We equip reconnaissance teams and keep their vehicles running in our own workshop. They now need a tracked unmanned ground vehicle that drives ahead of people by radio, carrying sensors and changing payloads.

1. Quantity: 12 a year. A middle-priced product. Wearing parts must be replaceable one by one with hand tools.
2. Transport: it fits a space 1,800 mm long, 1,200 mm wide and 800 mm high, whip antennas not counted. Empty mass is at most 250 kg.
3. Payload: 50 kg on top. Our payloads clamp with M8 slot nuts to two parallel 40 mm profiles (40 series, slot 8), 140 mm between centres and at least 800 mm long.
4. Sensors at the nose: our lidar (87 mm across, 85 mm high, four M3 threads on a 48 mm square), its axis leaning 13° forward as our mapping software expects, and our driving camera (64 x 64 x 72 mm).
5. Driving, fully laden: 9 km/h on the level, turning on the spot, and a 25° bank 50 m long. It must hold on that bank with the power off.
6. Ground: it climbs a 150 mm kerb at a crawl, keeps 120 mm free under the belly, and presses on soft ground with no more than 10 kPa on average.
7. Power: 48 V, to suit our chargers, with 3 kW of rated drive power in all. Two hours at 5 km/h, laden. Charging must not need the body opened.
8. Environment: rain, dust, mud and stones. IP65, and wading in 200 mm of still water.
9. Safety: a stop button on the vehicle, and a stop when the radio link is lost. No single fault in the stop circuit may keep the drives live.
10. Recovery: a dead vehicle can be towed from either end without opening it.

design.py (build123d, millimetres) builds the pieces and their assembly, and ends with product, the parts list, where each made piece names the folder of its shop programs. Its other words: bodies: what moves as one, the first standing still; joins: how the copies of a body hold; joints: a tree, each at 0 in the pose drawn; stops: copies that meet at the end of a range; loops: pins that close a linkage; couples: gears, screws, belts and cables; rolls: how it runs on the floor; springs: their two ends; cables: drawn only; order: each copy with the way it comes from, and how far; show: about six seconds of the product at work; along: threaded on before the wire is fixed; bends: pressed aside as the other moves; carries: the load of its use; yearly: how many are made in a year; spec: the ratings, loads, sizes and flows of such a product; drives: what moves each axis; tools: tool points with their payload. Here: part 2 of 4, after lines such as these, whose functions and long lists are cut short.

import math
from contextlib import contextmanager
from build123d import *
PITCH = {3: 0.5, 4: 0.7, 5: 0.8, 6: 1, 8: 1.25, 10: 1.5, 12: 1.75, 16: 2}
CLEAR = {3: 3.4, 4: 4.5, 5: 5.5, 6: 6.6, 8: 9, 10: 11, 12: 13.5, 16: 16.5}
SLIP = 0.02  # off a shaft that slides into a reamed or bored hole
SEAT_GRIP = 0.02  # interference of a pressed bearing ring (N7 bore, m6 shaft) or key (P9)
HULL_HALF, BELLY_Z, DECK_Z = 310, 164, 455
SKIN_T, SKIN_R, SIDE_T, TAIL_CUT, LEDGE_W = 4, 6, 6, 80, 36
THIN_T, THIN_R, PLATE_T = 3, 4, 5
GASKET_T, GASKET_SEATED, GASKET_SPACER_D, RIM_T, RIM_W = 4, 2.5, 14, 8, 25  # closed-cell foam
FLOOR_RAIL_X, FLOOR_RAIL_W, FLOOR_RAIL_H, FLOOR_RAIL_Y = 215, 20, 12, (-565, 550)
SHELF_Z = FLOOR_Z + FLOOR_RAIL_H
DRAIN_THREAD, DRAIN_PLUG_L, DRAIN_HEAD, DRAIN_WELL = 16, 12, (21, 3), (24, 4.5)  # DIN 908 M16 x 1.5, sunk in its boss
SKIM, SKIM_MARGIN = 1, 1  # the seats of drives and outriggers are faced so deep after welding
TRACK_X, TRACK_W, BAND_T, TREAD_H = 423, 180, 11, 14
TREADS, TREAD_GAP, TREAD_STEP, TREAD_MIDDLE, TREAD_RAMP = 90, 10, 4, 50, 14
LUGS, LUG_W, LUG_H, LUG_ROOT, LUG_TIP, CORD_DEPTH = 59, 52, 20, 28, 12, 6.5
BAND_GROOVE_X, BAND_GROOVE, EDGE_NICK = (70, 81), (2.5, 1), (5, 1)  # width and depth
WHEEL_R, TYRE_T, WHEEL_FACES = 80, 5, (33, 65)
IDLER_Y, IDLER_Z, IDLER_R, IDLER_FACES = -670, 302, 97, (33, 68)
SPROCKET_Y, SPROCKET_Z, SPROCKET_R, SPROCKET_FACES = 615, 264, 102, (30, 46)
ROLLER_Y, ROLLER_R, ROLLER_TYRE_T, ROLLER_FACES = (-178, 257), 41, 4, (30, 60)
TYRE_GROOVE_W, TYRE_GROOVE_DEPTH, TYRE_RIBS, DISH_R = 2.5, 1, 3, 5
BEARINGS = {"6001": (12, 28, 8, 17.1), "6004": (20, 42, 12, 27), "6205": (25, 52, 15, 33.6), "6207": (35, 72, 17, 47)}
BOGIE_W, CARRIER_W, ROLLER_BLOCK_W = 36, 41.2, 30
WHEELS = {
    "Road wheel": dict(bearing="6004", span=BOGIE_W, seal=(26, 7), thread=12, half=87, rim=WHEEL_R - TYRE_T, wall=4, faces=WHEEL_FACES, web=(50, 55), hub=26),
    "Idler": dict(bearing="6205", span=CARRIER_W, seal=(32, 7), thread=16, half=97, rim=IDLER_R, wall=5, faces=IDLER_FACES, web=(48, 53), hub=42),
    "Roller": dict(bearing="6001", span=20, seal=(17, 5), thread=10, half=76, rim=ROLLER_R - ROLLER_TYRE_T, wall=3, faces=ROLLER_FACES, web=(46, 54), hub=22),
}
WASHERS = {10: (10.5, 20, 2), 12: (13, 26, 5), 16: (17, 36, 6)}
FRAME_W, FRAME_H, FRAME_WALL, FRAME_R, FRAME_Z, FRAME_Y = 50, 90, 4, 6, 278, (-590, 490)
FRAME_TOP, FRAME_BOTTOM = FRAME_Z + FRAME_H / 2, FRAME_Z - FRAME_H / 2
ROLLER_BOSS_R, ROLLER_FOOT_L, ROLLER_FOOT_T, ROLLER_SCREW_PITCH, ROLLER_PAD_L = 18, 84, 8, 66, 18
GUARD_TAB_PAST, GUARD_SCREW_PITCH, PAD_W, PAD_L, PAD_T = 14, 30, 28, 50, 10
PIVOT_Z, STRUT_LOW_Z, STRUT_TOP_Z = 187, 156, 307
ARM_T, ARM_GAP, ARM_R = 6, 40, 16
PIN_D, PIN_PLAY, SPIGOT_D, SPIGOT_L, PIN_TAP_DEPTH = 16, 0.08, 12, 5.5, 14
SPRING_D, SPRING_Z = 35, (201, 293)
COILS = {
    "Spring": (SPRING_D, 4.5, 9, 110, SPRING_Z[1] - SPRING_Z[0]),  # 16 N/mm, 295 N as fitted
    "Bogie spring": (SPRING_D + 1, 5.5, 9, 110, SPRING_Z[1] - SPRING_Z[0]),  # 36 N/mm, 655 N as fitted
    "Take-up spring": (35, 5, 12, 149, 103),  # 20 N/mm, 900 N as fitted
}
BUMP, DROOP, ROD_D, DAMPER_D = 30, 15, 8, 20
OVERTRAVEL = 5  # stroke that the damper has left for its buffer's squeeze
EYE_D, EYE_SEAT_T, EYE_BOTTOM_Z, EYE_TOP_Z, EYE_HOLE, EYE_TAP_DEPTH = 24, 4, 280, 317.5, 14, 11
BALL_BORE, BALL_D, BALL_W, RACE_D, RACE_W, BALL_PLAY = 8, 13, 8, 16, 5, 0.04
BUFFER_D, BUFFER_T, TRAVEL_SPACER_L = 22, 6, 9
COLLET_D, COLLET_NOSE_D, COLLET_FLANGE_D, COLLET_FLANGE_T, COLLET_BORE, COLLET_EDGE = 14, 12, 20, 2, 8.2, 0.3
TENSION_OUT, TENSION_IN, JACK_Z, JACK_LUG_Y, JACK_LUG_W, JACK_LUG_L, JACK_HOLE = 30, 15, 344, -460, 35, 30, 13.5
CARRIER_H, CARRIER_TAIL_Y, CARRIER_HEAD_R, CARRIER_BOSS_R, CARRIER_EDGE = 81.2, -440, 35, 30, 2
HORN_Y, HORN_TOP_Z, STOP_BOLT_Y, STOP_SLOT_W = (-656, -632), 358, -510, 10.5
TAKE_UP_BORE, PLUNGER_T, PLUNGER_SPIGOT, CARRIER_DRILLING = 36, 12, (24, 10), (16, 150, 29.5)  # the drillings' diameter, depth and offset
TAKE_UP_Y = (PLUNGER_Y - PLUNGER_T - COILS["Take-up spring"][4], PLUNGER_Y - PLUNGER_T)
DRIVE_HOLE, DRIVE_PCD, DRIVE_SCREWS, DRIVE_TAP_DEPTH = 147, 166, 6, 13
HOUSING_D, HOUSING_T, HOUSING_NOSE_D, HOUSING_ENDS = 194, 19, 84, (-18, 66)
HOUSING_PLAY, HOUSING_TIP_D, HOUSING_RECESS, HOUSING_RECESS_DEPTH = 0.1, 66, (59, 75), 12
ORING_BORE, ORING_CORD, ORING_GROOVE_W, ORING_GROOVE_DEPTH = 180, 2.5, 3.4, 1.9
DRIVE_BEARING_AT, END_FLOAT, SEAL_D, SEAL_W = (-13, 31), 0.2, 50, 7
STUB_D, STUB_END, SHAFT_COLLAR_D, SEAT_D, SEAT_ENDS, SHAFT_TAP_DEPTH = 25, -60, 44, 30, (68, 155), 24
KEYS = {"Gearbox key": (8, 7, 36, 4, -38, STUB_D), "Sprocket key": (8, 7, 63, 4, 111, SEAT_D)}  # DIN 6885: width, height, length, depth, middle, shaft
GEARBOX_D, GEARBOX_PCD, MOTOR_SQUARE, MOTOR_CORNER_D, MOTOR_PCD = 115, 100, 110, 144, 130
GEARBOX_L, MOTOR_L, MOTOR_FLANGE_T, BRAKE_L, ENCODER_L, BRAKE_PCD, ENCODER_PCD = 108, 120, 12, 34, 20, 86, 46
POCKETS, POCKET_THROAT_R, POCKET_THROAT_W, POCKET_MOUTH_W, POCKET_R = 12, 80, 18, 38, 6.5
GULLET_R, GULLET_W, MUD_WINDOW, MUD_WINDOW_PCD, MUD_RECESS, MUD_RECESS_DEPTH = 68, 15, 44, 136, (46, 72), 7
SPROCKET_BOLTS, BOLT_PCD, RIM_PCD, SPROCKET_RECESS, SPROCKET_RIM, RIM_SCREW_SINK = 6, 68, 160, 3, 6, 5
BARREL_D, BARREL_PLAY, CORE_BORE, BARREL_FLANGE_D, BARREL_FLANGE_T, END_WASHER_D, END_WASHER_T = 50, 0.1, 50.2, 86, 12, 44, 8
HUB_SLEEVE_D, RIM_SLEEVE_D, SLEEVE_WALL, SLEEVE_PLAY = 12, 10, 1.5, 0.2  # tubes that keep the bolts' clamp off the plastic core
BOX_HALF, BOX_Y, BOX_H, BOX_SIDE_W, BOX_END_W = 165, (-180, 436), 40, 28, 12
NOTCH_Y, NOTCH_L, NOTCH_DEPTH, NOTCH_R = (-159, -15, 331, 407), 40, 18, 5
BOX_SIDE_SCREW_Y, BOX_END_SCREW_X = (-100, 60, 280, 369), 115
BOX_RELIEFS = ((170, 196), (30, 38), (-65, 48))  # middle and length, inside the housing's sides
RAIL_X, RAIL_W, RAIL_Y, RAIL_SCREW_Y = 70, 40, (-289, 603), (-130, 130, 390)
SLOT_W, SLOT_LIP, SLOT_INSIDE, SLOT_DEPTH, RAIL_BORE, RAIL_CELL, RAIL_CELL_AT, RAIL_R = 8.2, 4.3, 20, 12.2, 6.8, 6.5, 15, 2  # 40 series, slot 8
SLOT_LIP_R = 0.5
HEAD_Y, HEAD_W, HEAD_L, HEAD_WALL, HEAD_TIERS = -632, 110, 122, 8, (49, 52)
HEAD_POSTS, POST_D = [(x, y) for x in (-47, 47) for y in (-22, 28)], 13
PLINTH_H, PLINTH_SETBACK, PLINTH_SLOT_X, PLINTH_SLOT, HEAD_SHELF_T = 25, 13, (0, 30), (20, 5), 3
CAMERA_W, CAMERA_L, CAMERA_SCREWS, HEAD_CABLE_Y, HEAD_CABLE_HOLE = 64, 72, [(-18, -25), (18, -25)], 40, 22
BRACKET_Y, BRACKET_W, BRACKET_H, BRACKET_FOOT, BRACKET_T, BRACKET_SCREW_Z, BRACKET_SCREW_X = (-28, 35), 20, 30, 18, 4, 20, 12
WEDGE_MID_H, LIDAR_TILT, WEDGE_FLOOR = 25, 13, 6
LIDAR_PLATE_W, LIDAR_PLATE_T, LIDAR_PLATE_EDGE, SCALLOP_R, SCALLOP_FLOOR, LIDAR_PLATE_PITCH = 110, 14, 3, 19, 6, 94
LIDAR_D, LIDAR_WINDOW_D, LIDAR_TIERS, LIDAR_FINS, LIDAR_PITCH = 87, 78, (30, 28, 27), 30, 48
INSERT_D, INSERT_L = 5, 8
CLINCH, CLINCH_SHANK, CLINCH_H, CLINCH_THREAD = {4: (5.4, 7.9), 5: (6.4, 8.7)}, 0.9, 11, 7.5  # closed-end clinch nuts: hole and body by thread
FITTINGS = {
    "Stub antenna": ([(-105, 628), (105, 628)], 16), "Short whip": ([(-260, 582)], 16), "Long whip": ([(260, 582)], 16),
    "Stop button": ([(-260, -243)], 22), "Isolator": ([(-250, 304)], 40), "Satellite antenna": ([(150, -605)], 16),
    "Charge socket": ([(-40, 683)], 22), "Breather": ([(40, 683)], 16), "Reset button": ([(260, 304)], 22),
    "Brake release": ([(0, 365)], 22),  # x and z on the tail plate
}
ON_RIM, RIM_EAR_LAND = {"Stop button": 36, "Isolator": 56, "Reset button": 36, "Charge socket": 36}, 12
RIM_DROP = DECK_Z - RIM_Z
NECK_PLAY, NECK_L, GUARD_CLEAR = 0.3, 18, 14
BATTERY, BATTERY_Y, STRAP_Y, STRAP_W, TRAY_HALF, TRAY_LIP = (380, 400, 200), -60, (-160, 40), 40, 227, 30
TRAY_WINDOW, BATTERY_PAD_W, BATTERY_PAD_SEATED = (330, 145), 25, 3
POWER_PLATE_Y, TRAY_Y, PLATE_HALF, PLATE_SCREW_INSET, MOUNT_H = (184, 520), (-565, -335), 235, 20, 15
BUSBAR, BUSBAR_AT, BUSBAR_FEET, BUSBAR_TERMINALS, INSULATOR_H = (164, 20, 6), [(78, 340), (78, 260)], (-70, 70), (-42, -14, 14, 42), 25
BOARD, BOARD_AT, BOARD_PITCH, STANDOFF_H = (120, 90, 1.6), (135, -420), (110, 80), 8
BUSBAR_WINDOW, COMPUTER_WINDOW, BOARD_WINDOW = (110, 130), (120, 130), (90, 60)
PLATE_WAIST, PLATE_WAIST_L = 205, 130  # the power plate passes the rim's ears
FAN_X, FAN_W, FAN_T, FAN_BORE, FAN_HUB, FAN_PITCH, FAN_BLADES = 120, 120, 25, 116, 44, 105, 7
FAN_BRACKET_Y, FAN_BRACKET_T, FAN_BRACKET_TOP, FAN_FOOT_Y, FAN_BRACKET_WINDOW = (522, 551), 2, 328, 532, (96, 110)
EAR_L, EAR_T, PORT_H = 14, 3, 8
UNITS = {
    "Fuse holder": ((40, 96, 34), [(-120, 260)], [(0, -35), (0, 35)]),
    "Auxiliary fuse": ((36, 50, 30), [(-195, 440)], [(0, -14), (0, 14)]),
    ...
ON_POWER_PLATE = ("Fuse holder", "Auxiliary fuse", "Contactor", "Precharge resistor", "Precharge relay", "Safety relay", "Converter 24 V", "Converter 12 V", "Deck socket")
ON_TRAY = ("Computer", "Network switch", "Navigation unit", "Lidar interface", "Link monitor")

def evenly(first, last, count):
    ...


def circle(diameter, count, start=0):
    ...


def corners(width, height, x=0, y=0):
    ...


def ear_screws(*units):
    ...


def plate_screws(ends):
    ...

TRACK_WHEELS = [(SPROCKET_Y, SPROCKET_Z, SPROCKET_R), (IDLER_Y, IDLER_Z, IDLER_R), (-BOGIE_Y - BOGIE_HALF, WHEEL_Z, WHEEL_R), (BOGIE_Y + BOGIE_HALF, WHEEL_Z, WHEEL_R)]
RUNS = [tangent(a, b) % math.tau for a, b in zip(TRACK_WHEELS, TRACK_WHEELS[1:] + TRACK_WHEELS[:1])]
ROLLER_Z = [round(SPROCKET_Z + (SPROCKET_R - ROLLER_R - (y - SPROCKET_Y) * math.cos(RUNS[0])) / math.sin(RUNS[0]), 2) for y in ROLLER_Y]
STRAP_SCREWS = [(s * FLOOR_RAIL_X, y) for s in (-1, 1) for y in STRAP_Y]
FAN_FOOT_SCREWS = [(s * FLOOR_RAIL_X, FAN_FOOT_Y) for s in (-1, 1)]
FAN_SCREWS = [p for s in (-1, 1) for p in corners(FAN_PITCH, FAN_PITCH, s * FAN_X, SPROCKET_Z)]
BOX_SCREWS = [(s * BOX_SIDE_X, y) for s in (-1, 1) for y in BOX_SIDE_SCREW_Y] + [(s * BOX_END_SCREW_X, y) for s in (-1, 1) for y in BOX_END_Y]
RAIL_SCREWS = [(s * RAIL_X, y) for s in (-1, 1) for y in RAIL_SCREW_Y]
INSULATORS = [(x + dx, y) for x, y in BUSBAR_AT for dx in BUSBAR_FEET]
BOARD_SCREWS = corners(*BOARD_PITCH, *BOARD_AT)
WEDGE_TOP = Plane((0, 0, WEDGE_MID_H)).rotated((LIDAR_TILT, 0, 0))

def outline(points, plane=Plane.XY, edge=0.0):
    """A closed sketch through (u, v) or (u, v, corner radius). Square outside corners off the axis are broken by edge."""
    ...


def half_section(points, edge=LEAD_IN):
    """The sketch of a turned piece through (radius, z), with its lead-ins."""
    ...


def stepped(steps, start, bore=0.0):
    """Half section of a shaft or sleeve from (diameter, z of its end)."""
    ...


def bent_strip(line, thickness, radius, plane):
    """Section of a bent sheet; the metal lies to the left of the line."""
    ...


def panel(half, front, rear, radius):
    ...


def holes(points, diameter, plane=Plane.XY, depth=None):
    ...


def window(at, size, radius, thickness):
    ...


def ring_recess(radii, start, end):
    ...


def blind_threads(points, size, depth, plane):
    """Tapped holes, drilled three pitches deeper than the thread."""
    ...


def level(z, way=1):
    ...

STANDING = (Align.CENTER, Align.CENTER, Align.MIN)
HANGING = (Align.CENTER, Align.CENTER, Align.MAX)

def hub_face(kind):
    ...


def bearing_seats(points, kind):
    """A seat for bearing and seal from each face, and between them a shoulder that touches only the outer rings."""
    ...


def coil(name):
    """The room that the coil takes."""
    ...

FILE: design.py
def make_strut_sleeve():
    """Two bear on the ball in the strut's eye, so that the bolt clamps them and not the frame tube."""
    steps = [(COLLET_NOSE_D, EYE_D / 2 + 0.2 - FRAME_W / 2), (COLLET_D - 0.1, 0), (COLLET_FLANGE_D, COLLET_FLANGE_T)]
    with BuildPart() as sleeve:
        revolve(half_section(stepped(steps, (BALL_W - FRAME_W) / 2, COLLET_BORE), COLLET_EDGE), Axis.Z)
    return sleeve.part


def make_buffer():
    with BuildPart() as buffer:
        Cylinder(BUFFER_D / 2, BUFFER_T, align=STANDING)
        holes([(0, 0)], ROD_D - 0.2)
    return buffer.part


def make_travel_spacer():
    with BuildPart() as spacer:
        revolve(half_section(stepped([(BUFFER_D, TRAVEL_SPACER_L)], 0, ROD_D + 0.2)), Axis.Z)
    return spacer.part


# Wheels

def disc(kind):
    """A dished disc whose hub runs in the lip seal and bears on the bearing's inner ring."""
    w = WHEELS[kind]
    bore = BEARINGS[w["bearing"]][0]
    (inner, outer), (back, front), hub, lip, nose = w["faces"], w["web"], w["hub"] / 2, w["rim"] - w["wall"], w["seal"][0] / 2
    neck = [(nose, inner), (hub, inner, 0)] if nose < hub else []
    with BuildPart() as wheel:
        revolve(half_section([(bore / 2, w["span"] / 2), (nose, w["span"] / 2), *neck, (hub, back, DISH_R), (lip, back, DISH_R), (lip, inner, 0), (w["rim"], inner),
                              (w["rim"], outer), (lip, outer, 0), (lip, front, DISH_R), (hub, front, DISH_R), (hub, outer, 0), (bore / 2, outer)]), Axis.Z)
    return wheel.part


def tyre(kind, thickness):
    (inner, outer), rim = WHEELS[kind]["faces"], WHEELS[kind]["rim"]
    with BuildPart() as ring:
        revolve(half_section([(rim, inner), (rim + thickness, inner, 1.5), (rim + thickness, outer, 1.5), (rim, outer)], 0), Axis.Z)
        for z in evenly(inner, outer, TYRE_RIBS + 1)[1:-1]:
            groove = [(rim + thickness, z - TYRE_GROOVE_W / 2), (rim + thickness, z + TYRE_GROOVE_W / 2), (rim + thickness - TYRE_GROOVE_DEPTH, z)]
            revolve(half_section(groove, 0), Axis.Z, mode=Mode.SUBTRACT)
    return ring.part


def axle_steps(kind):
    """Shoulder, width and diameter of the thread relief."""
    w = WHEELS[kind]
    return w["faces"][1] - 2 * PITCH[w["thread"]], 2 * PITCH[w["thread"]], round(w["thread"] - 1.45 * PITCH[w["thread"]], 1)


def axle(kind):
    w, (shoulder, relief, neck) = WHEELS[kind], axle_steps(kind)
    seat, thread, lead = (BEARINGS[w["bearing"]][0] - SLIP) / 2, w["thread"] / 2, 0.7 * PITCH[w["thread"]]
    end = [(seat, shoulder), (neck / 2, shoulder), (neck / 2, shoulder + relief), (thread, shoulder + relief, 0), (thread, w["half"] - lead), (thread - lead, w["half"]), (0, w["half"])]
    with BuildPart() as shaft:
        revolve(half_section([(p[0], -p[1], *p[2:]) for p in end[::-1]] + end), Axis.Z)
    return shaft.part


def spacer(kind):
    bore, _, width, ring = BEARINGS[WHEELS[kind]["bearing"]]
    half = WHEELS[kind]["span"] / 2 - width
    with BuildPart() as sleeve:
        revolve(half_section(stepped([(int(ring), half)], -half, bore + 0.2), 0.3), Axis.Z)
    return sleeve.part


def washer(bore, outside, thickness):
    with BuildPart() as plate:
        Cylinder(outside / 2, thickness, align=STANDING)
        holes([(0, 0)], bore)
    return plate.part


def make_road_wheel_disc():
    return disc("Road wheel")


def make_road_wheel_tyre():
    return tyre("Road wheel", TYRE_T)


def make_road_wheel_axle():
    return axle("Road wheel")


def make_road_wheel_washer():
    return washer(*WASHERS[12])


def make_road_wheel_spacer():
    return spacer("Road wheel")


def make_idler_disc():
    return disc("Idler")


def make_idler_axle():
    return axle("Idler")


def make_idler_washer():
    return washer(*WASHERS[16])


def make_idler_spacer():
    return spacer("Idler")


def make_roller_disc():
    return disc("Roller")


def make_roller_tyre():
    return tyre("Roller", ROLLER_TYRE_T)


def make_roller_axle():
    return axle("Roller")


def make_roller_spacer():
    return spacer("Roller")


def roller_block(axle_z):
    foot = FRAME_TOP + PAD_T - axle_z
    top, half = foot + ROLLER_FOOT_T, ROLLER_FOOT_L / 2
    keel = [(-20, foot, 4.5), (-10, -ROLLER_BOSS_R, 8), (10, -ROLLER_BOSS_R, 8), (20, foot, 4.5)]
    crown = [(24, top, 4.5), (12, ROLLER_BOSS_R, 8), (-12, ROLLER_BOSS_R, 8), (-24, top, 4.5)]
    with BuildPart() as block:
        extrude(outline([(-half, foot), *keel, (half, foot), (half, top), *crown, (-half, top)]), ROLLER_BLOCK_W / 2, both=True)
        bearing_seats([(0, 0)], "Roller")
        holes([(s * ROLLER_SCREW_PITCH / 2, 0) for s in (-1, 1)], CLEAR[6], Plane.XZ)
    return block.part


def make_front_roller_block():
    return roller_block(ROLLER_Z[0])


def make_rear_roller_block():
    return roller_block(ROLLER_Z[1])


def carrier_outline():
    top, bottom, r = FRAME_Z + CARRIER_H / 2, FRAME_Z - CARRIER_H / 2, CARRIER_HEAD_R
    points = [(CARRIER_TAIL_Y, bottom, 6), (CARRIER_TAIL_Y, top, 6), (HORN_Y[1], top, 6), (HORN_Y[1], HORN_TOP_Z, 4), (HORN_Y[0], HORN_TOP_Z, 4), (HORN_Y[0], IDLER_Z + r, 6),
              (IDLER_Y - r, IDLER_Z + r, r - 4), (IDLER_Y - r, IDLER_Z - 0.6 * r, r - 4), (HORN_Y[1], bottom, 20)]
    return [(y - IDLER_Y, z - IDLER_Z, radius) for y, z, radius in points]


# Ends of the slot's middle line. The stop bolt goes in at its rear end, where the take-up spring is free.
STOP_SLOT = [(STOP_BOLT_Y + y - IDLER_Y, FRAME_Z - IDLER_Z) for y in ((STOP_SLOT_W - 10) / 2 - TENSION_IN, COILS["Take-up spring"][3] - COILS["Take-up spring"][4])]


def make_idler_carrier():
    tail, middle, (drilling, depth, offset) = Plane.YZ.offset(CARRIER_TAIL_Y - IDLER_Y), FRAME_Z - IDLER_Z, CARRIER_DRILLING
    with BuildPart() as carrier:
        extrude(outline(carrier_outline()), CARRIER_W / 2, both=True)
        chamfer(carrier.edges().group_by(Axis.Z)[0] + carrier.edges().group_by(Axis.Z)[-1], CARRIER_EDGE)
        Cylinder(CARRIER_BOSS_R, 2 * hub_face("Idler"))
        with BuildSketch():
            with Locations(((STOP_SLOT[0][0] + STOP_SLOT[1][0]) / 2, middle)):
                SlotCenterToCenter(STOP_SLOT[1][0] - STOP_SLOT[0][0], STOP_SLOT_W)
        extrude(amount=CARRIER_W, both=True, mode=Mode.SUBTRACT)
        bearing_seats([(0, 0)], "Idler")
        holes([(JACK_Z - IDLER_Z, 0)], 12, Plane.YZ)
        holes([(middle, 0)], TAKE_UP_BORE, tail, CARRIER_TAIL_Y - TAKE_UP_Y[0])
        holes([(middle + s * offset, 0) for s in (-1, 1)], drilling, tail, depth)
    return carrier.part


def make_take_up_spring():
    return coil("Take-up spring")


def make_spring_plunger():
    """It takes the take-up spring's push to the stop bolt."""
    with BuildPart() as plunger:
        revolve(half_section(stepped([(TAKE_UP_BORE - 0.6, PLUNGER_T), (PLUNGER_SPIGOT[0], PLUNGER_T + PLUNGER_SPIGOT[1])], 0)), Axis.Z)
    return plunger.part


# Track drive

GEARBOX_SCREWS, MOTOR_SCREWS = circle(GEARBOX_PCD, 4, 45), circle(MOTOR_PCD, 4, 45)
JOURNAL_D = BEARINGS["6207"][0] + SEAT_GRIP
ORING_GROOVE = ((ORING_BORE + ORING_CORD - ORING_GROOVE_W) / 2, (ORING_BORE + ORING_CORD + ORING_GROOVE_W) / 2)


def make_drive_housing():
    (inner, outer), (bore, seat, width, _) = HOUSING_ENDS, BEARINGS["6207"]
    shoulder, seals = DRIVE_BEARING_AT[1] + width + END_FLOAT, outer - 2 * SEAL_W
    outside = stepped([(GEARBOX_D, -SIDE_T), (DRIVE_HOLE - HOUSING_PLAY, -SKIM), (HOUSING_D, HOUSING_T), (HOUSING_NOSE_D, seals + 3), (HOUSING_TIP_D, outer)], inner)[1:-1]
    inside = stepped([(seat, shoulder), (seat - 10, shoulder + 2), (bore + 9, seals), (SEAL_D, outer)], inner)[1:-1]
    with BuildPart() as housing:
        revolve(half_section(outside + inside[::-1]), Axis.Z)
        ring_recess(ORING_GROOVE, -SKIM, ORING_GROOVE_DEPTH - SKIM)
        ring_recess(HOUSING_RECESS, HOUSING_T - HOUSING_RECESS_DEPTH, HOUSING_T)
        holes(GEARBOX_SCREWS, CLEAR[8])
        blind_threads(circle(DRIVE_PCD, DRIVE_SCREWS), 8, DRIVE_TAP_DEPTH, level(-SKIM, -1))
    return housing.part


def make_drive_shaft():
    (inner, outer), width = DRIVE_BEARING_AT, BEARINGS["6207"][2]
    steps = [(STUB_D - SLIP, inner), (JOURNAL_D, inner + width), (SHAFT_COLLAR_D, outer), (JOURNAL_D, SEAT_ENDS[0]), (SEAT_D - SLIP, SEAT_ENDS[1])]
    with BuildPart() as shaft:
        revolve(half_section(stepped(steps, STUB_END)), Axis.Z)
        blind_threads([(0, 0)], 10, SHAFT_TAP_DEPTH, level(SEAT_ENDS[1]))
        for wide, high, long, deep, middle, diameter in KEYS.values():
            with BuildSketch(Plane((diameter / 2 - deep, 0, middle), (0, 0, 1), (1, 0, 0))):
                SlotOverall(long, wide - SEAT_GRIP)
            extrude(amount=high, mode=Mode.SUBTRACT)
    return shaft.part


def make_bearing_sleeve():
    _, outside, width, _ = BEARINGS["6207"]
    with BuildPart() as sleeve:
        revolve(half_section(stepped([(outside - 0.2, DRIVE_BEARING_AT[1])], DRIVE_BEARING_AT[0] + width, outside - 8)), Axis.Z)
    return sleeve.part


SPROCKET_AT = TRACK_X - HULL_HALF
SPROCKET_WEB = SPROCKET_FACES[1] - SPROCKET_RECESS
HUB_KEYWAY = (KEYS["Sprocket key"][0], SEAT_D / 2 + 3.3)  # DIN 6885: width, and depth from the axis
HUB_BOLTS, RIM_SCREWS = circle(BOLT_PCD, SPROCKET_BOLTS, 30), circle(RIM_PCD, SPROCKET_BOLTS, 180 / POCKETS)
TOOTH_HALF = SPROCKET_FACES[0] - BARREL_FLANGE_T
MUD_WINDOWS = circle(MUD_WINDOW_PCD, SPROCKET_BOLTS, 180 / POCKETS)


def make_sprocket_hub():
    flange, barrel = -SPROCKET_FACES[0], BARREL_D - BARREL_PLAY
    with BuildPart() as hub:
        revolve(half_section(stepped([(barrel, flange), (BARREL_FLANGE_D, flange + BARREL_FLANGE_T), (barrel, SPROCKET_WEB)], SEAT_ENDS[0] - SPROCKET_AT, SEAT_D)), Axis.Z)
        with BuildSketch():
            Rectangle(*HUB_KEYWAY[::-1], align=(Align.MIN, Align.CENTER))
        extrude(amount=SEAT_ENDS[1], both=True, mode=Mode.SUBTRACT)
        holes(HUB_BOLTS, 8)
    return hub.part


def make_sprocket_core():
    flank = [(SPROCKET_R, POCKET_MOUTH_W / 2, 0), (POCKET_THROAT_R, POCKET_THROAT_W / 2, 0), (GULLET_R, GULLET_W / 2, POCKET_R)]
    with BuildPart() as core:
        with BuildSketch():
            Circle(SPROCKET_R)
            Circle(BOLT_PCD / 2, mode=Mode.SUBTRACT)
            with PolarLocations(0, POCKETS):
                add(outline(flank + [(x, -y, r) for x, y, r in flank[::-1]]), mode=Mode.SUBTRACT)
        extrude(amount=TOOTH_HALF, both=True)
        revolve(half_section(stepped([(BARREL_FLANGE_D + 2, SPROCKET_FACES[0])], -TOOTH_HALF, CORE_BORE)), Axis.Z)
        holes(HUB_BOLTS, HUB_SLEEVE_D + SLEEVE_PLAY)
        holes(RIM_SCREWS, RIM_SLEEVE_D + SLEEVE_PLAY)
    return core.part


def make_hub_sleeve():
    return washer(HUB_SLEEVE_D - 2 * SLEEVE_WALL, HUB_SLEEVE_D, 2 * SPROCKET_FACES[0] - BARREL_FLANGE_T)


def make_rim_sleeve():
    return washer(RIM_SLEEVE_D - 2 * SLEEVE_WALL, RIM_SLEEVE_D, 2 * SPROCKET_FACES[0])


def sprocket_disc_section():
    (inner, outer), lip = SPROCKET_FACES, SPROCKET_R - SPROCKET_RIM
    return half_section([(BARREL_D / 2, inner), (SPROCKET_R, inner), (SPROCKET_R, outer), (lip, outer), (lip, SPROCKET_WEB), (BARREL_D / 2, SPROCKET_WEB)])


def make_outer_sprocket_disc():
    with BuildPart() as plate:
        revolve(sprocket_disc_section(), Axis.Z)
        ring_recess(MUD_RECESS, SPROCKET_FACES[0], SPROCKET_FACES[0] + MUD_RECESS_DEPTH)
        holes(HUB_BOLTS, CLEAR[8])
        with Locations(*[(x, y, SPROCKET_WEB) for x, y in RIM_SCREWS]):
            CounterBoreHole(CLEAR[6] / 2, 5.5, RIM_SCREW_SINK)
    return plate.part


def make_inner_sprocket_disc():
    with BuildPart() as plate:
        revolve(sprocket_disc_section(), Axis.Z)
        holes([(x, -y) for x, y in RIM_SCREWS], 6)
        holes(MUD_WINDOWS, MUD_WINDOW)
    return plate.part


def make_end_washer():
    return washer(CLEAR[10], END_WASHER_D, END_WASHER_T)


# Payload housing and rails

def make_housing_side():
    with BuildPart() as bar:
        with BuildSketch():
            add(outline(panel(BOX_SIDE_W / 2, *BOX_Y, 0)))
            with Locations(*[(BOX_SIDE_W / 2, y) for y in NOTCH_Y[1:]]):
                RectangleRounded(2 * NOTCH_DEPTH, NOTCH_L, NOTCH_R, mode=Mode.SUBTRACT)
            with Locations((BOX_SIDE_W / 2, NOTCH_Y[0] - NOTCH_L / 2)):
                RectangleRounded(2 * NOTCH_DEPTH, 2 * NOTCH_L, NOTCH_R, mode=Mode.SUBTRACT)
            for y, length in BOX_RELIEFS:
                with Locations((-BOX_SIDE_W / 2, y)):
                    RectangleRounded(2 * NOTCH_DEPTH, length, NOTCH_R, mode=Mode.SUBTRACT)
        extrude(amount=BOX_H / 2, both=True)
        holes([(0, y) for y in BOX_SIDE_SCREW_Y], CLEAR[5])
    return bar.part


def make_housing_end():
    with BuildPart() as bar:
        Box(2 * (BOX_HALF - BOX_SIDE_W), BOX_END_W, BOX_H)
        holes([(-BOX_END_SCREW_X, 0), (BOX_END_SCREW_X, 0)], CLEAR[5])
    return bar.part


def make_housing_lid():
    with BuildPart() as lid:
        extrude(outline(panel(BOX_HALF, *BOX_Y, 2)), PLATE_T)
        holes(BOX_SCREWS, CLEAR[5])
        holes(RAIL_SCREWS, CLEAR[8])
    return lid.part


def make_payload_rail():
    face, under, floor = RAIL_W / 2, RAIL_W / 2 - SLOT_LIP, RAIL_W / 2 - SLOT_DEPTH
    slot = [(face, SLOT_W / 2), (under, SLOT_W / 2), (under, SLOT_INSIDE / 2), (under - 3, SLOT_INSIDE / 2), (floor, SLOT_INSIDE / 2 - under + 3 + floor)]
    with BuildPart() as rail:
        with BuildSketch() as profile:
            RectangleRounded(RAIL_W, RAIL_W, RAIL_R)
            with PolarLocations(0, 4):
                add(outline(slot + [(x, -y) for x, y in slot[::-1]]), mode=Mode.SUBTRACT)
            fillet([v for v in profile.vertices() if math.isclose(min(abs(v.X), abs(v.Y)), SLOT_W / 2, abs_tol=0.01)], SLOT_LIP_R)
            Circle(RAIL_BORE / 2, mode=Mode.SUBTRACT)
            with GridLocations(2 * RAIL_CELL_AT, 2 * RAIL_CELL_AT, 2, 2):
                RectangleRounded(RAIL_CELL, RAIL_CELL, 1, mode=Mode.SUBTRACT)
        extrude(amount=RAIL_Y[1] - RAIL_Y[0])
    return rail.part


# Sensor head

def head_walls(height, roof):
    """Two side walls and a back with screw posts, open to the front; roof tells whether the closed end is the top."""
    with BuildPart(mode=Mode.PRIVATE) as shell:
        extrude(outline(panel(HEAD_W / 2, -HEAD_L / 2, HEAD_L / 2, 2)), height)
        with BuildSketch(level(HEAD_SHELF_T)):
            add(outline(panel(HEAD_W / 2 - HEAD_WALL, -HEAD_L, HEAD_L / 2 - HEAD_WALL, 3)))
            with Locations(*HEAD_POSTS):
                Circle(POST_D / 2, mode=Mode.SUBTRACT)
        extrude(amount=height - HEAD_SHELF_T - (5 if roof else HEAD_SHELF_T), mode=Mode.SUBTRACT)
        with BuildSketch(level(0 if roof else height - HEAD_SHELF_T)):
            add(outline(panel(CAMERA_W / 2 + 1, -HEAD_L, HEAD_L / 2 - HEAD_WALL, 3)))
        extrude(amount=HEAD_SHELF_T, mode=Mode.SUBTRACT)
    return shell.part


def make_lower_head_shell():
    front = PLINTH_SETBACK - HEAD_L / 2
    with BuildPart() as shell:
        add(head_walls(HEAD_TIERS[0], False))
        extrude(outline(panel(HEAD_W / 2 - 1, front, CAMERA_L - HEAD_L / 2, 0)), PLINTH_H)
        with BuildSketch(Plane.XZ.offset(-front)):
            with Locations(*[(x, PLINTH_H - 7) for x in PLINTH_SLOT_X]):
                SlotOverall(*PLINTH_SLOT)
        extrude(amount=-12, mode=Mode.SUBTRACT)
        holes(CAMERA_SCREWS, CLEAR[4])
        holes(CAMERA_SCREWS, 8, depth=PLINTH_H - 6)
        holes([(0, HEAD_CABLE_Y)], HEAD_CABLE_HOLE)
        holes(HEAD_POSTS, INSERT_D, level(HEAD_TIERS[0]), INSERT_L + 4)
        for s in (-1, 1):
            holes([(y, BRACKET_SCREW_Z) for y in BRACKET_Y], INSERT_D, Plane.YZ.offset(s * HEAD_W / 2), INSERT_L + 1)
    return shell.part


def make_upper_head_shell():
    with BuildPart() as shell:
        add(head_walls(HEAD_TIERS[1], True))
        holes(HEAD_POSTS, CLEAR[4])
    return shell.part


def make_lidar_wedge():
    with BuildPart() as wedge:
        extrude(outline(panel(HEAD_W / 2, -HEAD_L / 2, HEAD_L / 2, 2)), 2 * WEDGE_MID_H)
        split(bisect_by=WEDGE_TOP, keep=Keep.BOTTOM)
        extrude(outline(panel(HEAD_W / 2 - 2 * HEAD_WALL, 2 * HEAD_WALL - HEAD_L / 2, HEAD_L / 2 - 2 * HEAD_WALL, 5), level(WEDGE_FLOOR)), 2 * WEDGE_MID_H, mode=Mode.SUBTRACT)
        holes(HEAD_POSTS, CLEAR[4])
        with Locations(*[(x, y, WEDGE_FLOOR) for x, y in HEAD_POSTS]):
            Cylinder(4, 2 * WEDGE_MID_H, align=STANDING, mode=Mode.SUBTRACT)
        holes(corners(LIDAR_PLATE_PITCH, LIDAR_PLATE_PITCH), INSERT_D, WEDGE_TOP, INSERT_L + 2)
    return wedge.part


def make_lidar_plate():
    half = LIDAR_PLATE_W / 2
    with BuildPart() as plate:
        extrude(outline(panel(half, -half, half, 6)), LIDAR_PLATE_T)
        chamfer(plate.edges().group_by(Axis.Z)[-1], LIDAR_PLATE_EDGE)
        holes(corners(LIDAR_PLATE_W, LIDAR_PLATE_W), 2 * SCALLOP_R, level(LIDAR_PLATE_T), LIDAR_PLATE_T - SCALLOP_FLOOR)
        holes(corners(LIDAR_PLATE_PITCH, LIDAR_PLATE_PITCH), CLEAR[4])
        holes(corners(LIDAR_PITCH, LIDAR_PITCH), CLEAR[3])
    return plate.part


def make_head_bracket():
    angle = [(0, 0), (BRACKET_FOOT, 0), (BRACKET_FOOT, BRACKET_T), (BRACKET_T, BRACKET_T), (BRACKET_T, BRACKET_H), (0, BRACKET_H)]
    with BuildPart() as bracket:
        extrude(outline(angle, Plane.XZ), BRACKET_W / 2, both=True)
        holes([(BRACKET_SCREW_X, 0)], CLEAR[4])
        holes([(0, BRACKET_SCREW_Z)], CLEAR[4], Plane.YZ)
    return bracket.part


# Carriers of the electrics

def make_battery_tray():
    half = BATTERY[1] / 2 + 1 + THIN_T
    with BuildPart() as tray:
        extrude(bent_strip([(-half, TRAY_LIP), (-half, 0), (half, 0), (half, TRAY_LIP)], THIN_T, THIN_R, Plane.YZ), TRAY_HALF, both=True)
        for s in (-1, 1):
            window((0, s * (TRAY_WINDOW[1] + BATTERY_PAD_W) / 2), TRAY_WINDOW, 20, THIN_T)
        holes([(x, y - BATTERY_Y) for x, y in STRAP_SCREWS], CLEAR[6])
    return tray.part


def make_battery_pad():
    with BuildPart() as pad:
        extrude(outline(panel(BATTERY[0] / 2, -BATTERY_PAD_W / 2, BATTERY_PAD_W / 2, 5)), GASKET_T)
    return pad.part

def make_battery_strap():
    leg, top = BATTERY[0] / 2 + 0.5, BATTERY[2] + BATTERY_PAD_SEATED
    hat = [(-TRAY_HALF, 0), (-leg, 0), (-leg, top), (leg, top), (leg, 0), (TRAY_HALF, 0)]
    with BuildPart() as strap:
        extrude(bent_strip(hat, THIN_T, THIN_R, Plane.XZ), STRAP_W / 2, both=True)
        holes([(-FLOOR_RAIL_X, 0), (FLOOR_RAIL_X, 0)], CLEAR[6])
    return strap.part


def make_power_plate():
    with BuildPart() as plate:
        extrude(outline(panel(PLATE_HALF, *POWER_PLATE_Y, 8)), SIDE_T)
        window((BUSBAR_AT[0][0], (BUSBAR_AT[0][1] + BUSBAR_AT[1][1]) / 2), BUSBAR_WINDOW, 10, SIDE_T)
        for s in (-1, 1):
            window((s * PLATE_HALF, FITTINGS["Isolator"][0][0][1]), (2 * (PLATE_HALF - PLATE_WAIST), PLATE_WAIST_L), 10, SIDE_T)
        holes(plate_screws(POWER_PLATE_Y), CLEAR[6])
        holes(ear_screws(*ON_POWER_PLATE), 4)
        holes(INSULATORS, 6)
    return plate.part


def make_electronics_tray():
    with BuildPart() as plate:
        extrude(outline(panel(PLATE_HALF, *TRAY_Y, 8)), SIDE_T)
        window(UNITS["Computer"][1][0], COMPUTER_WINDOW, 10, SIDE_T)
        window(BOARD_AT, BOARD_WINDOW, 10, SIDE_T)
        holes(plate_screws(TRAY_Y), CLEAR[6])
        holes(ear_screws(*ON_TRAY), 4)
        holes(BOARD_SCREWS, 3)
    return plate.part


def make_fan_bracket():
    front, rear = FAN_BRACKET_Y
    with BuildPart() as bracket:
        extrude(bent_strip([(front, SHELF_Z), (rear, SHELF_Z), (rear, FAN_BRACKET_TOP)], FAN_BRACKET_T, THIN_R, Plane.YZ), TRAY_HALF, both=True)
        with BuildSketch(Plane.XZ.offset(-rear)):
            with Locations((0, SPROCKET_Z)):
                RectangleRounded(*FAN_BRACKET_WINDOW, 10)
        extrude(amount=FAN_BRACKET_T, mode=Mode.SUBTRACT)
        holes([(s * FAN_X, SPROCKET_Z) for s in (-1, 1)], FAN_BORE, Plane.XZ.offset(-rear))
        holes(FAN_SCREWS, CLEAR[4], Plane.XZ.offset(-rear))
        holes(FAN_FOOT_SCREWS, CLEAR[6], level(SHELF_Z))
    return bracket.part


def make_busbar():
    with BuildPart() as bar:
        Box(*BUSBAR, align=STANDING)
        holes([(x, 0) for x in BUSBAR_FEET], CLEAR[6])
        holes([(x, 0) for x in BUSBAR_TERMINALS], 6)
    return bar.part


def make_control_board():
    with BuildPart() as board:
        extrude(outline(panel(BOARD[0] / 2, -BOARD[1] / 2, BOARD[1] / 2, 3)), BOARD[2])
        holes(corners(*BOARD_PITCH), 3.2)
    return board.part


# Bought: tracks

def track_point(distance, depth):
    """(y, z, outward direction) at that distance along a line which lies depth outside the track's inner face, from where it meets the sprocket."""
    while True:
        for k, (y, z, radius) in enumerate(TRACK_WHEELS):
            r, wrap = radius + depth, (RUNS[k] - RUNS[k - 1]) % math.tau
            if distance <= r * wrap:
                a = RUNS[k - 1] + distance / r
                return y + r * math.cos(a), z + r * math.sin(a), a
            distance -= r * wrap
            if distance <= straight_run(k):
                a = RUNS[k]
                return y + r * math.cos(a) - distance * math.sin(a), z + r * math.sin(a) + distance * math.cos(a), a
            distance -= straight_run(k)


def straight_run(k):
    a, b = TRACK_WHEELS[k], TRACK_WHEELS[(k + 1) % len(TRACK_WHEELS)]
    return math.sqrt((b[0] - a[0]) ** 2 + (b[1] - a[1]) ** 2 - (b[2] - a[2]) ** 2)


def track_length(depth):
    return sum(straight_run(k) + (w[2] + depth) * ((RUNS[k] - RUNS[k - 1]) % math.tau) for k, w in enumerate(TRACK_WHEELS))


def track_stations(count, depth):
    """Places at even steps along the track: x across it, y along it, z outward."""
    spots = [track_point(track_length(depth) * k / count, depth) for k in range(count)]
    return [Plane((0, y, z), (1, 0, 0), (0, math.cos(a), math.sin(a))).location for y, z, a in spots]


def track_loop(depth):
    def on(wheel, a):
        return wheel[0] + (wheel[2] + depth) * math.cos(a), wheel[1] + (wheel[2] + depth) * math.sin(a)

    with BuildSketch(Plane.YZ) as loop:
        with BuildLine():
            for k, wheel in enumerate(TRACK_WHEELS):
                ThreePointArc(on(wheel, RUNS[k - 1]), on(wheel, RUNS[k - 1] + (RUNS[k] - RUNS[k - 1]) % math.tau / 2), on(wheel, RUNS[k]))
                Line(on(wheel, RUNS[k]), on(TRACK_WHEELS[(k + 1) % len(TRACK_WHEELS)], RUNS[k]))
        make_face()
    return loop.sketch


def make_track():
    bends = [(TRACK_W / 2 + 1, TREAD_STEP), (TREAD_MIDDLE / 2 + TREAD_RAMP, TREAD_STEP), (TREAD_MIDDLE / 2, -TREAD_STEP)]
    bends += [(-x, y) for x, y in bends[::-1]]
    with BuildPart() as groove:
        extrude(outline([(x, y + TREAD_GAP / 2) for x, y in bends] + [(x, y - TREAD_GAP / 2) for x, y in bends[::-1]]), TREAD_H + 2)
    with BuildPart() as lug:
        tooth = [(-LUG_ROOT / 2, -CORD_DEPTH + 1), (-LUG_TIP / 2, -CORD_DEPTH - LUG_H), (LUG_TIP / 2, -CORD_DEPTH - LUG_H), (LUG_ROOT / 2, -CORD_DEPTH + 1)]
        extrude(outline(tooth, Plane.YZ), LUG_W / 2, both=True)
    with BuildPart() as nicks:
        for s in (-1, 1):
            nick = [(s * (TRACK_W / 2 + EDGE_NICK[1]), -EDGE_NICK[0]), (s * (TRACK_W / 2 + EDGE_NICK[1]), EDGE_NICK[0]), (s * (TRACK_W / 2 - EDGE_NICK[1]), 0)]
            extrude(outline(nick, level(-2)), BAND_T, dir=(0, 0, -1))
    with BuildPart() as track:
        extrude(track_loop(BAND_T + TREAD_H), TRACK_W / 2, both=True)
        extrude(track_loop(0), TRACK_W / 2, both=True, mode=Mode.SUBTRACT)
        for x in BAND_GROOVE_X:
            for s in (-1, 1):
                extrude(Pos(s * x, 0, 0) * track_loop(BAND_GROOVE[1]), BAND_GROOVE[0] / 2, both=True, mode=Mode.SUBTRACT)
        with Locations(*track_stations(2 * TREADS, BAND_T)):
            add(nicks.part, mode=Mode.SUBTRACT)
        with Locations(*[place * Rot(0, 0, 180 * k) for k, place in enumerate(track_stations(TREADS, BAND_T))]):
            add(groove.part, mode=Mode.SUBTRACT)
        with Locations(*track_stations(LUGS, CORD_DEPTH)):
            add(lug.part)
    return track.part


# Bought: fasteners, bearings and seals

FLATS = {3: 5.5, 4: 7, 5: 8, 6: 10, 8: 13, 10: 16, 12: 18, 16: 24}
CAP_HEADS = {3: 5.5, 4: 7, 5: 8.5, 6: 10, 8: 13, 10: 16}
HEX_KEY = {3: 2.5, 4: 3, 5: 4, 6: 5, 8: 6, 10: 8}


def hexagon(flats, plane=Plane.XY):
    with BuildSketch(plane) as sketch:
        RegularPolygon(flats / 2, 6, major_radius=False)
    return sketch.sketch


def make_cap_screw(size, length):
    r = CAP_HEADS[size] / 2
    with BuildPart() as screw:
        revolve(half_section([(0, -length), (size / 2, -length), (size / 2, 0), (r, 0, 0), (r, size), (0, size)], size / 10), Axis.Z)
        extrude(hexagon(HEX_KEY[size], level(size)), -0.55 * size, mode=Mode.SUBTRACT)
    return screw.part


def make_button_screw(size, length, flange=0):
    r, high = {4: 3.8, 5: 4.75, 6: 5.25, 8: 7}[size], 0.55 * size
    brim = [(flange / 2, 0), (flange / 2, 1.5), (0.9 * r, 1.5)] if flange else [(r, 0), (r, 0.15 * high), (0.9 * r, 0.4 * high)]
    with BuildPart() as screw:
        with BuildSketch(Plane.XZ):
            with BuildLine():
                Polyline((0.4 * r, high), (0, high), (0, -length), (0.4 * size, -length), (size / 2, 0.1 * size - length), (size / 2, 0), *brim)
                RadiusArc(brim[-1], (0.4 * r, high), -1.2 * r)
            make_face()
        revolve(axis=Axis.Z)
        extrude(hexagon(0.62 * size, level(high)), -0.6 * high, mode=Mode.SUBTRACT)
    return screw.part


def hexagon_head(size, high):
    r, edge = FLATS[size] / math.sqrt(3), 0.06 * FLATS[size]
    extrude(hexagon(FLATS[size]), high)
    revolve(half_section([(0, 0), (FLATS[size] / 2, 0), (r + 0.01, edge), (r + 0.01, high - edge), (FLATS[size] / 2, high), (0, high)], 0), Axis.Z, mode=Mode.INTERSECT)


def make_hexagon_bolt(size, length):
    with BuildPart() as bolt:
        hexagon_head(size, {6: 4, 8: 5.3, 10: 6.4, 12: 7.5}[size])
        Cylinder(size / 2, length, align=HANGING)
    return bolt.part


def make_locknut(size):
    high, collar = {4: 3.2, 8: 6.8, 10: 8.4, 12: 10.8, 16: 14.8}[size], max(1.8, 0.3 * size)
    with BuildPart() as nut:
        hexagon_head(size, high)
        with Locations((0, 0, high)):
            Cone(0.47 * FLATS[size], 0.4 * FLATS[size], collar, align=STANDING)
        holes([(0, 0)], size)
    return nut.part


def make_nut(size, high):
    with BuildPart() as nut:
        hexagon_head(size, high)
        holes([(0, 0)], size)
    return nut.part


def make_rod(size, start, end, edge):
    with BuildPart() as rod:
        revolve(half_section(stepped([(size, end)], start), edge), Axis.Z)
    return rod.part


def make_drain_plug():
    with BuildPart() as screw:
        revolve(half_section(stepped([(DRAIN_THREAD, 0), DRAIN_HEAD], -DRAIN_PLUG_L)), Axis.Z)
        extrude(hexagon(8, level(DRAIN_HEAD[1])), -7.5, mode=Mode.SUBTRACT)
    return screw.part


def make_panel_nut(size):
    with BuildPart() as nut:
        extrude(hexagon(size + 6), 5)
        holes([(0, 0)], size)
    return nut.part


def make_ring(bore, outside, width, edge=0.0, start=0.0):
    with BuildPart() as ring:
        revolve(half_section(stepped([(outside, start + width)], start, bore), edge), Axis.Z)
    return ring.part


def make_inner_ring(bearing):
    bore, _, width, ring = BEARINGS[bearing]
    return make_ring(bore, ring, width, 0.3)


def make_outer_ring(bearing):
    _, outside, width, ring = BEARINGS[bearing]
    return make_ring(ring + 0.2, outside, width, 0.3)


def make_strut_ball():
    with BuildPart() as ball:
        Sphere(BALL_D / 2)
        Cylinder(RACE_D / 2, BALL_W, mode=Mode.INTERSECT)
        holes([(0, 0)], BALL_BORE)
    return ball.part


def make_strut_race():
    with BuildPart() as race:
        revolve(half_section(stepped([(RACE_D, RACE_W / 2)], -RACE_W / 2), 0.3), Axis.Z)
        Sphere((BALL_D + BALL_PLAY) / 2, mode=Mode.SUBTRACT)
    return race.part


def make_wheel_seal(kind):
    """Its case stops on the bearing's outer ring; the hollow behind the lips is packed with grease."""
    (bore, width), outside = WHEELS[kind]["seal"], BEARINGS[WHEELS[kind]["bearing"]][1]
    with BuildPart() as seal:
        revolve(half_section(stepped([(outside, width)], 0, bore), 0.3), Axis.Z)
        holes([(0, 0)], outside - 4, level(0, -1), 2)
    return seal.part


def make_clinch_nut(size):
    with BuildPart() as nut:
        revolve(half_section(stepped([(CLINCH[size][0], 0), (CLINCH[size][1], CLINCH_H)], -CLINCH_SHANK), 0), Axis.Z)
        holes([(0, 0)], size, level(-CLINCH_SHANK, -1), CLINCH_SHANK + CLINCH_THREAD + 1)
    return nut.part


def make_o_ring(bore, cord):
    with BuildPart() as ring:
        Torus((bore + cord) / 2, cord / 2)
    return ring.part


def make_key(name):
    wide, high, long, *_ = KEYS[name]
    with BuildPart() as key:
        with BuildSketch():
            SlotOverall(long, wide)
        extrude(amount=high)
    return key.part


def make_slot_nut():
    with BuildPart() as nut:
        extrude(outline([(6.8, 0), (6.8, 2.5), (3.5, 6), (-3.5, 6), (-6.8, 2.5), (-6.8, 0)], Plane.XZ), 11, both=True)
        holes([(0, 0)], 8)
    return nut.part


def make_grommet(hole, bore, ways=(0,)):  # as fitted, with its lips already squeezed on sheet and cables
    with BuildPart() as grommet:
        revolve(half_section(stepped([(hole + 3, 0), (hole, SKIN_T), (hole + 8, SKIN_T + 5)], -2)), Axis.Z)
        holes([(x, 0) for x in ways], bore)
    return grommet.part


# Bought: dampers, with the origin in the lower eye

DAMPER_TOP = EYE_BOTTOM_Z - BUFFER_T - BUMP - STRUT_LOW_Z
PISTON_AT, PISTON_T = 15 + OVERTRAVEL + BUMP, 5


def make_damper_body():
    seat = SPRING_Z[0] - STRUT_LOW_Z
    with BuildPart() as body:
        revolve(half_section(stepped([(DAMPER_D, seat - 6), (SPRING_D + 1, seat), (EYE_D, seat + 4), (DAMPER_D, DAMPER_TOP)], 9)), Axis.Z)
        Cylinder(13, ARM_GAP - 0.6, rotation=(0, 90, 0))
        holes([(0, 0)], PIN_D, Plane.YZ)
        with Locations((0, 0, seat - 6)), PolarLocations(SPRING_D / 2 + 1, 12):
            Box(3, 3, 6, align=STANDING, mode=Mode.SUBTRACT)
        chamber = [(DAMPER_D - 4, PISTON_AT + PISTON_T + DROOP), (ROD_D + 0.1, DAMPER_TOP)]
        revolve(half_section(stepped(chamber, PISTON_AT - BUMP - OVERTRAVEL), 0), Axis.Z, mode=Mode.SUBTRACT)
    return body.part


def make_damper_rod():
    with BuildPart() as rod:
        revolve(half_section(stepped([(DAMPER_D - 4.1, PISTON_AT + PISTON_T), (ROD_D, EYE_BOTTOM_Z + EYE_TAP_DEPTH - 2 - STRUT_LOW_Z)], PISTON_AT)), Axis.Z)
    return rod.part


# Bought: gearbox, motor, brake and encoder, each with its origin in the face toward the sprocket

ADAPTER_T, MOTOR_D, MOTOR_SPIGOT_D, MOTOR_SHAFT_D, MOTOR_SHAFT_L, TAIL_SHAFT_D, BRAKE_D, ENCODER_D = 18, 108, 95, 19, 40, 12, 100, 58
MOTOR_PLUGS = {"phases": (-40, 22), "sensors": (-92, 14)}  # place along the axis, diameter
BRAKE_PLUGS = {"coil": -22, "release": -8}  # places along the axis
GEARBOX_TAP_DEPTH, BRAKE_SCREWS, ENCODER_SCREWS = 17, circle(BRAKE_PCD, 3, 30), circle(ENCODER_PCD, 2)


def motor_flange(plane):
    with BuildSketch(plane) as square:
        Rectangle(MOTOR_SQUARE, MOTOR_SQUARE)
        Circle(MOTOR_CORNER_D / 2, mode=Mode.INTERSECT)
    return square.sketch


def plug_on_top(z, diameter, radius):
    with Locations(Plane((0, radius - 3, z), z_dir=(0, 1, 0))):
        Cylinder(diameter / 2, PORT_H + 3, align=STANDING)


def make_gearbox_case():
    with BuildPart() as case:
        revolve(half_section(stepped([(GEARBOX_D, 0), (BEARINGS["6207"][1] - 0.04, DRIVE_BEARING_AT[0] - HOUSING_ENDS[0])], ADAPTER_T - GEARBOX_L)), Axis.Z)
        extrude(motor_flange(level(-GEARBOX_L)), ADAPTER_T)
        revolve(half_section(stepped([(MOTOR_SPIGOT_D, 4 - GEARBOX_L), (44.2, -76), (92, -24), (56.2, 6)], -GEARBOX_L), 0), Axis.Z, mode=Mode.SUBTRACT)
        holes(GEARBOX_SCREWS, 8, depth=GEARBOX_TAP_DEPTH)
        holes(MOTOR_SCREWS, 8, level(-GEARBOX_L), ADAPTER_T)
    return case.part


def make_gearbox_output():
    wide, high, _, deep, *_ = KEYS["Gearbox key"]
    depth = HOUSING_ENDS[0] - STUB_END + 2
    with BuildPart() as carrier:
        revolve(half_section(stepped([(90, -24.2), (56, 0)], -62)), Axis.Z)
        holes([(0, 0)], STUB_D, depth=depth)
        with Locations((STUB_D / 2, 0, 0)):
            Box(2 * (high - deep + 0.3), wide, depth, align=HANGING, mode=Mode.SUBTRACT)
    return carrier.part


def make_gearbox_input():
    with BuildPart() as sun:
        revolve(half_section(stepped([(44, -75.8), (60, -62.2)], 6 - GEARBOX_L)), Axis.Z)
        holes([(0, 0)], MOTOR_SHAFT_D, level(-GEARBOX_L), MOTOR_SHAFT_L + 1)
    return sun.part


def make_motor_stator():
    with BuildPart() as stator:
        revolve(half_section(stepped([(MOTOR_D, 0), (MOTOR_SPIGOT_D - 0.04, 3)], -MOTOR_L)), Axis.Z)
        extrude(motor_flange(Plane.XY), -MOTOR_FLANGE_T)
        for z in evenly(-22, 14 - MOTOR_L, 8):
            revolve(half_section(stepped([(MOTOR_D, z + 2)], z - 2, MOTOR_D - 6), 0), Axis.Z, mode=Mode.SUBTRACT)
        for z, diameter in MOTOR_PLUGS.values():
            plug_on_top(z, diameter, MOTOR_D / 2)
        revolve(half_section(stepped([(TAIL_SHAFT_D + 0.1, 16 - MOTOR_L), (60, -16), (MOTOR_SHAFT_D + 0.1, 3)], -MOTOR_L), 0), Axis.Z, mode=Mode.SUBTRACT)
        holes(MOTOR_SCREWS, CLEAR[8])
        holes(BRAKE_SCREWS, 5, level(-MOTOR_L), 10)
    return stator.part


def make_motor_rotor():
    with BuildPart() as rotor:
        revolve(half_section(stepped([(TAIL_SHAFT_D, 16.2 - MOTOR_L), (58.6, -16.2), (MOTOR_SHAFT_D, MOTOR_SHAFT_L)], 5 - MOTOR_L - BRAKE_L - ENCODER_L)), Axis.Z)
    return rotor.part


def make_brake_magnet():
    with BuildPart() as magnet:
        revolve(half_section(stepped([(BRAKE_D, 0)], -BRAKE_L, TAIL_SHAFT_D + 4)), Axis.Z)
        revolve(half_section(stepped([(76, -3)], -12), 0), Axis.Z, mode=Mode.SUBTRACT)
        for z in BRAKE_PLUGS.values():
            plug_on_top(z, 10, BRAKE_D / 2)
        holes(BRAKE_SCREWS, CLEAR[5])
        holes(ENCODER_SCREWS, 3, level(-BRAKE_L), 7)
    return magnet.part


def make_encoder_case():
    with BuildPart() as case:
        revolve(half_section(stepped([(ENCODER_D, 0)], -ENCODER_L)), Axis.Z)
        revolve(half_section(stepped([(38, -4), (TAIL_SHAFT_D + 2, 0)], 3 - ENCODER_L), 0), Axis.Z, mode=Mode.SUBTRACT)
        plug_on_top(-ENCODER_L / 2, 10, ENCODER_D / 2)
        holes(ENCODER_SCREWS, CLEAR[3])
    return case.part


# Bought: sensors, antennas and switches

def make_lidar_base():
    high = LIDAR_TIERS[0]
    with BuildPart() as base:
        Cone(LIDAR_D / 2, LIDAR_WINDOW_D / 2 + 1, high, align=STANDING)
        flutes = [place for k, place in enumerate(PolarLocations(LIDAR_D / 2, LIDAR_FINS).locations) if abs(k - 0.75 * LIDAR_FINS) > 2 and abs(k - 0.25 * LIDAR_FINS) > 2]
        with Locations((0, 0, 2)), Locations(*flutes):
            Box(13, 4.5, high - 5, align=STANDING, mode=Mode.SUBTRACT)
        with Locations(Plane((0, 30, 17), z_dir=(0, 1, 0))):
            Cylinder(8, 45, align=STANDING)
        holes([(0, 0)], 12.1, level(high), 12)
        holes(corners(LIDAR_PITCH, LIDAR_PITCH), 3, depth=8)
    return base.part


def make_lidar_rotor():
    with BuildPart() as rotor:
        revolve(half_section(stepped([(12, 0.2), (50, 3)], -11.8)), Axis.Z)
    return rotor.part


def make_lidar_optics():
    with BuildPart() as optics:
        revolve(half_section(stepped([(LIDAR_WINDOW_D - 8, LIDAR_TIERS[1] - 0.2)], 3)), Axis.Z)
        holes([(-13, 15), (13, 15)], 18, Plane.XZ.offset(LIDAR_WINDOW_D / 2), 12)
    return optics.part


def make_lidar_cap():
    high = LIDAR_TIERS[2]
    with BuildPart() as cap:
        revolve(half_section([(0, 0), (LIDAR_D / 2 - 2.5, 0), (LIDAR_D / 2 - 2.5, 9), (LIDAR_D / 2, 10), (LIDAR_D / 2, high, 4), (12, high), (12, high - 8), (0, high - 8)], 0), Axis.Z)
        with Locations((0, 0, high - 8)), PolarLocations(LIDAR_D / 2, LIDAR_FINS):
            Wedge(29, 9, 4.5, 0, 0, 29, 4.5, rotation=(90, 0, 0), align=(Align.MAX, Align.MIN, Align.CENTER), mode=Mode.SUBTRACT)
        with Locations((0, 0, 11)), PolarLocations(LIDAR_D / 2, LIDAR_FINS):
            Box(6, 4.5, high, align=STANDING, mode=Mode.SUBTRACT)
    return cap.part


def make_camera_body():
    with BuildPart() as body:
        extrude(outline(panel(CAMERA_W / 2, -CAMERA_W / 2, CAMERA_W / 2, 4), Plane.XZ.offset(-10)), CAMERA_L - 10, dir=(0, 1, 0))
        with Locations(Plane((0, CAMERA_L, 0), z_dir=(0, 1, 0))):
            Cylinder(6, PORT_H, align=STANDING)
        holes([(x, y + HEAD_L / 2) for x, y in CAMERA_SCREWS], 4, level(-CAMERA_W / 2), 8)
    return body.part


def make_camera_front():
    with BuildPart() as front:
        extrude(outline(panel(CAMERA_W / 2, -CAMERA_W / 2, CAMERA_W / 2, 4), Plane.XZ), 10, dir=(0, 1, 0))
        with Locations(Plane.XZ):
            Cylinder(20, 2, align=STANDING)
        holes([(0, 0)], 34, Plane.XZ, 7)
        holes(corners(44, 44), 4, Plane.XZ, 1.5)
    return front.part


def make_camera_lens():
    with BuildPart() as lens:
        with BuildSketch(Plane.XY):
            with BuildLine():
                Polyline((0, 1), (0, 7), (17, 7), (17, 5), (11, 5), (11, 4))
                RadiusArc((11, 4), (0, 1), 22)
            make_face()
        revolve(axis=Axis.Y)
    return lens.part


def neck_top(name):
    return -RIM_DROP if name in ON_RIM else 0


def fitting(name, profile, tail=()):
    """A turned fitting with its threaded neck and what hangs below. On the rim, its collar reaches down through the deck."""
    neck, top = FITTINGS[name][1] / 2, neck_top(name)
    below = [(0, -tail[1]), (tail[0] / 2, -tail[1]), (tail[0] / 2, top - NECK_L)] if tail else [(0, top - NECK_L)]
    return half_section([*below, (neck, top - NECK_L), (neck, top), (profile[0][0], top), *profile[1:]], 0)


def make_stub_antenna():
    with BuildPart() as antenna:
        revolve(fitting("Stub antenna", [(24, 0), (24, 6), (23, 8), (15, 173, 14.5), (0, 173)]), Axis.Z)
    return antenna.part


def make_short_whip():
    mast = [(13, 0), (13, 6), (8, 9), (7, 14), (4, 37), (3, 40), (3, 95), (1.5, 100), (1.5, 125), (3, 127), (3, 202), (1.5, 205), (1.5, 293), (5.5, 295), (5.5, 334), (1.5, 337),
            (1.5, 451), (2.5, 452), (2.5, 459, 2), (0, 459)]
    with BuildPart() as antenna:
        revolve(fitting("Short whip", mast), Axis.Z)
        for z in evenly(133, 196, 10):  # the turns of its loading coil
            ring_recess((2.2, 4), z - 1.5, z + 1.5)
    return antenna.part


def make_long_whip():
    mast = [(13, 0), (13, 6), (8, 9), (5.5, 40), (5.5, 106), (1.8, 107), (1.8, 242), (7.5, 248), (7.5, 314), (1.8, 320), (1.8, 537), (3, 538), (3, 545, 2.5), (0, 545)]
    with BuildPart() as antenna:
        revolve(fitting("Long whip", mast), Axis.Z)
    return antenna.part


def make_satellite_antenna():
    with BuildPart() as antenna:
        extrude(outline(panel(20, -26, 26, 4)), 12)
        fillet(antenna.edges().group_by(Axis.Z)[-1], 1.5)
        Cylinder(FITTINGS["Satellite antenna"][1] / 2, NECK_L, align=HANGING)
    return antenna.part


STOP_BUTTON_TAIL, ISOLATOR_TAIL, RELEASE_TAIL, ISOLATOR_STUDS = 48, 52, 45, [(0, -10), (0, 10)]


def make_stop_button_body():
    with BuildPart() as body:
        revolve(fitting("Stop button", [(14.5, 0), (14.5, 1.5), (13, 1.5), (13, 6), (11, 8), (6.05, 8), (6.05, -10), (0, -10)], (20, STOP_BUTTON_TAIL)), Axis.Z)
    return body.part


def make_stop_button_cap():
    with BuildPart() as cap:
        revolve(half_section([(0, -6), (6, -6), (6, 12), (13, 12), (13, 20), (16, 22), (16, 29, 3), (0, 29)], 0), Axis.Z)
    return cap.part


def make_isolator_body():
    with BuildPart() as body:
        revolve(fitting("Isolator", [(26, 0), (26, 2), (8.05, 2), (8.05, -8), (12.2, -8), (12.2, -12), (0, -12)], (38, ISOLATOR_TAIL)), Axis.Z)
        with Locations(*[(x, y, -ISOLATOR_TAIL) for x, y in ISOLATOR_STUDS]):
            Cylinder(5, PORT_H, align=HANGING)
    return body.part


def make_isolator_knob():
    with BuildPart() as knob:
        revolve(half_section([(0, -11.8), (12, -11.8), (12, -8.2), (8, -8.2), (8, 2.2), (26, 2.2), (25, 9), (14, 18), (0, 18)], 0), Axis.Z)
        extrude(outline([(-21, 9), (21, 9), (16, 34, 3), (-16, 34, 3)], Plane.XZ), 6, both=True)
    return knob.part


def make_reset_button():
    with BuildPart() as body:
        revolve(fitting("Reset button", [(14.5, 0), (14.5, 3, 1.5), (9, 3), (8, 2), (0, 2)], (20, STOP_BUTTON_TAIL)), Axis.Z)
    return body.part


def make_brake_release():
    with BuildPart() as body:
        revolve(fitting("Brake release", [(16, 0), (16, 6), (5.05, 6), (5.05, -6), (8.2, -6), (8.2, -10), (0, -10)], (20, RELEASE_TAIL)), Axis.Z)
    return body.part


def make_brake_release_handle():
    with BuildPart() as handle:
        revolve(half_section([(0, -9.8), (8, -9.8), (8, -6.2), (5, -6.2), (5, 6.2), (10, 6.2), (10, 24), (0, 24)], 0), Axis.Z)
        extrude(outline(panel(40, 20, 34, 5), Plane.XZ), 7, both=True)
    return handle.part


def make_charge_socket():
    with BuildPart() as socket:
        revolve(fitting("Charge socket", [(16, 0), (16, 3), (13, 3), (13, 8), (15, 8), (15, 22, 2), (0, 22)]), Axis.Z)
    return socket.part


def make_breather():
    with BuildPart() as vent:
        revolve(fitting("Breather", [(11, 0), (11, 10, 3), (0, 10)]), Axis.Z)
    return vent.part
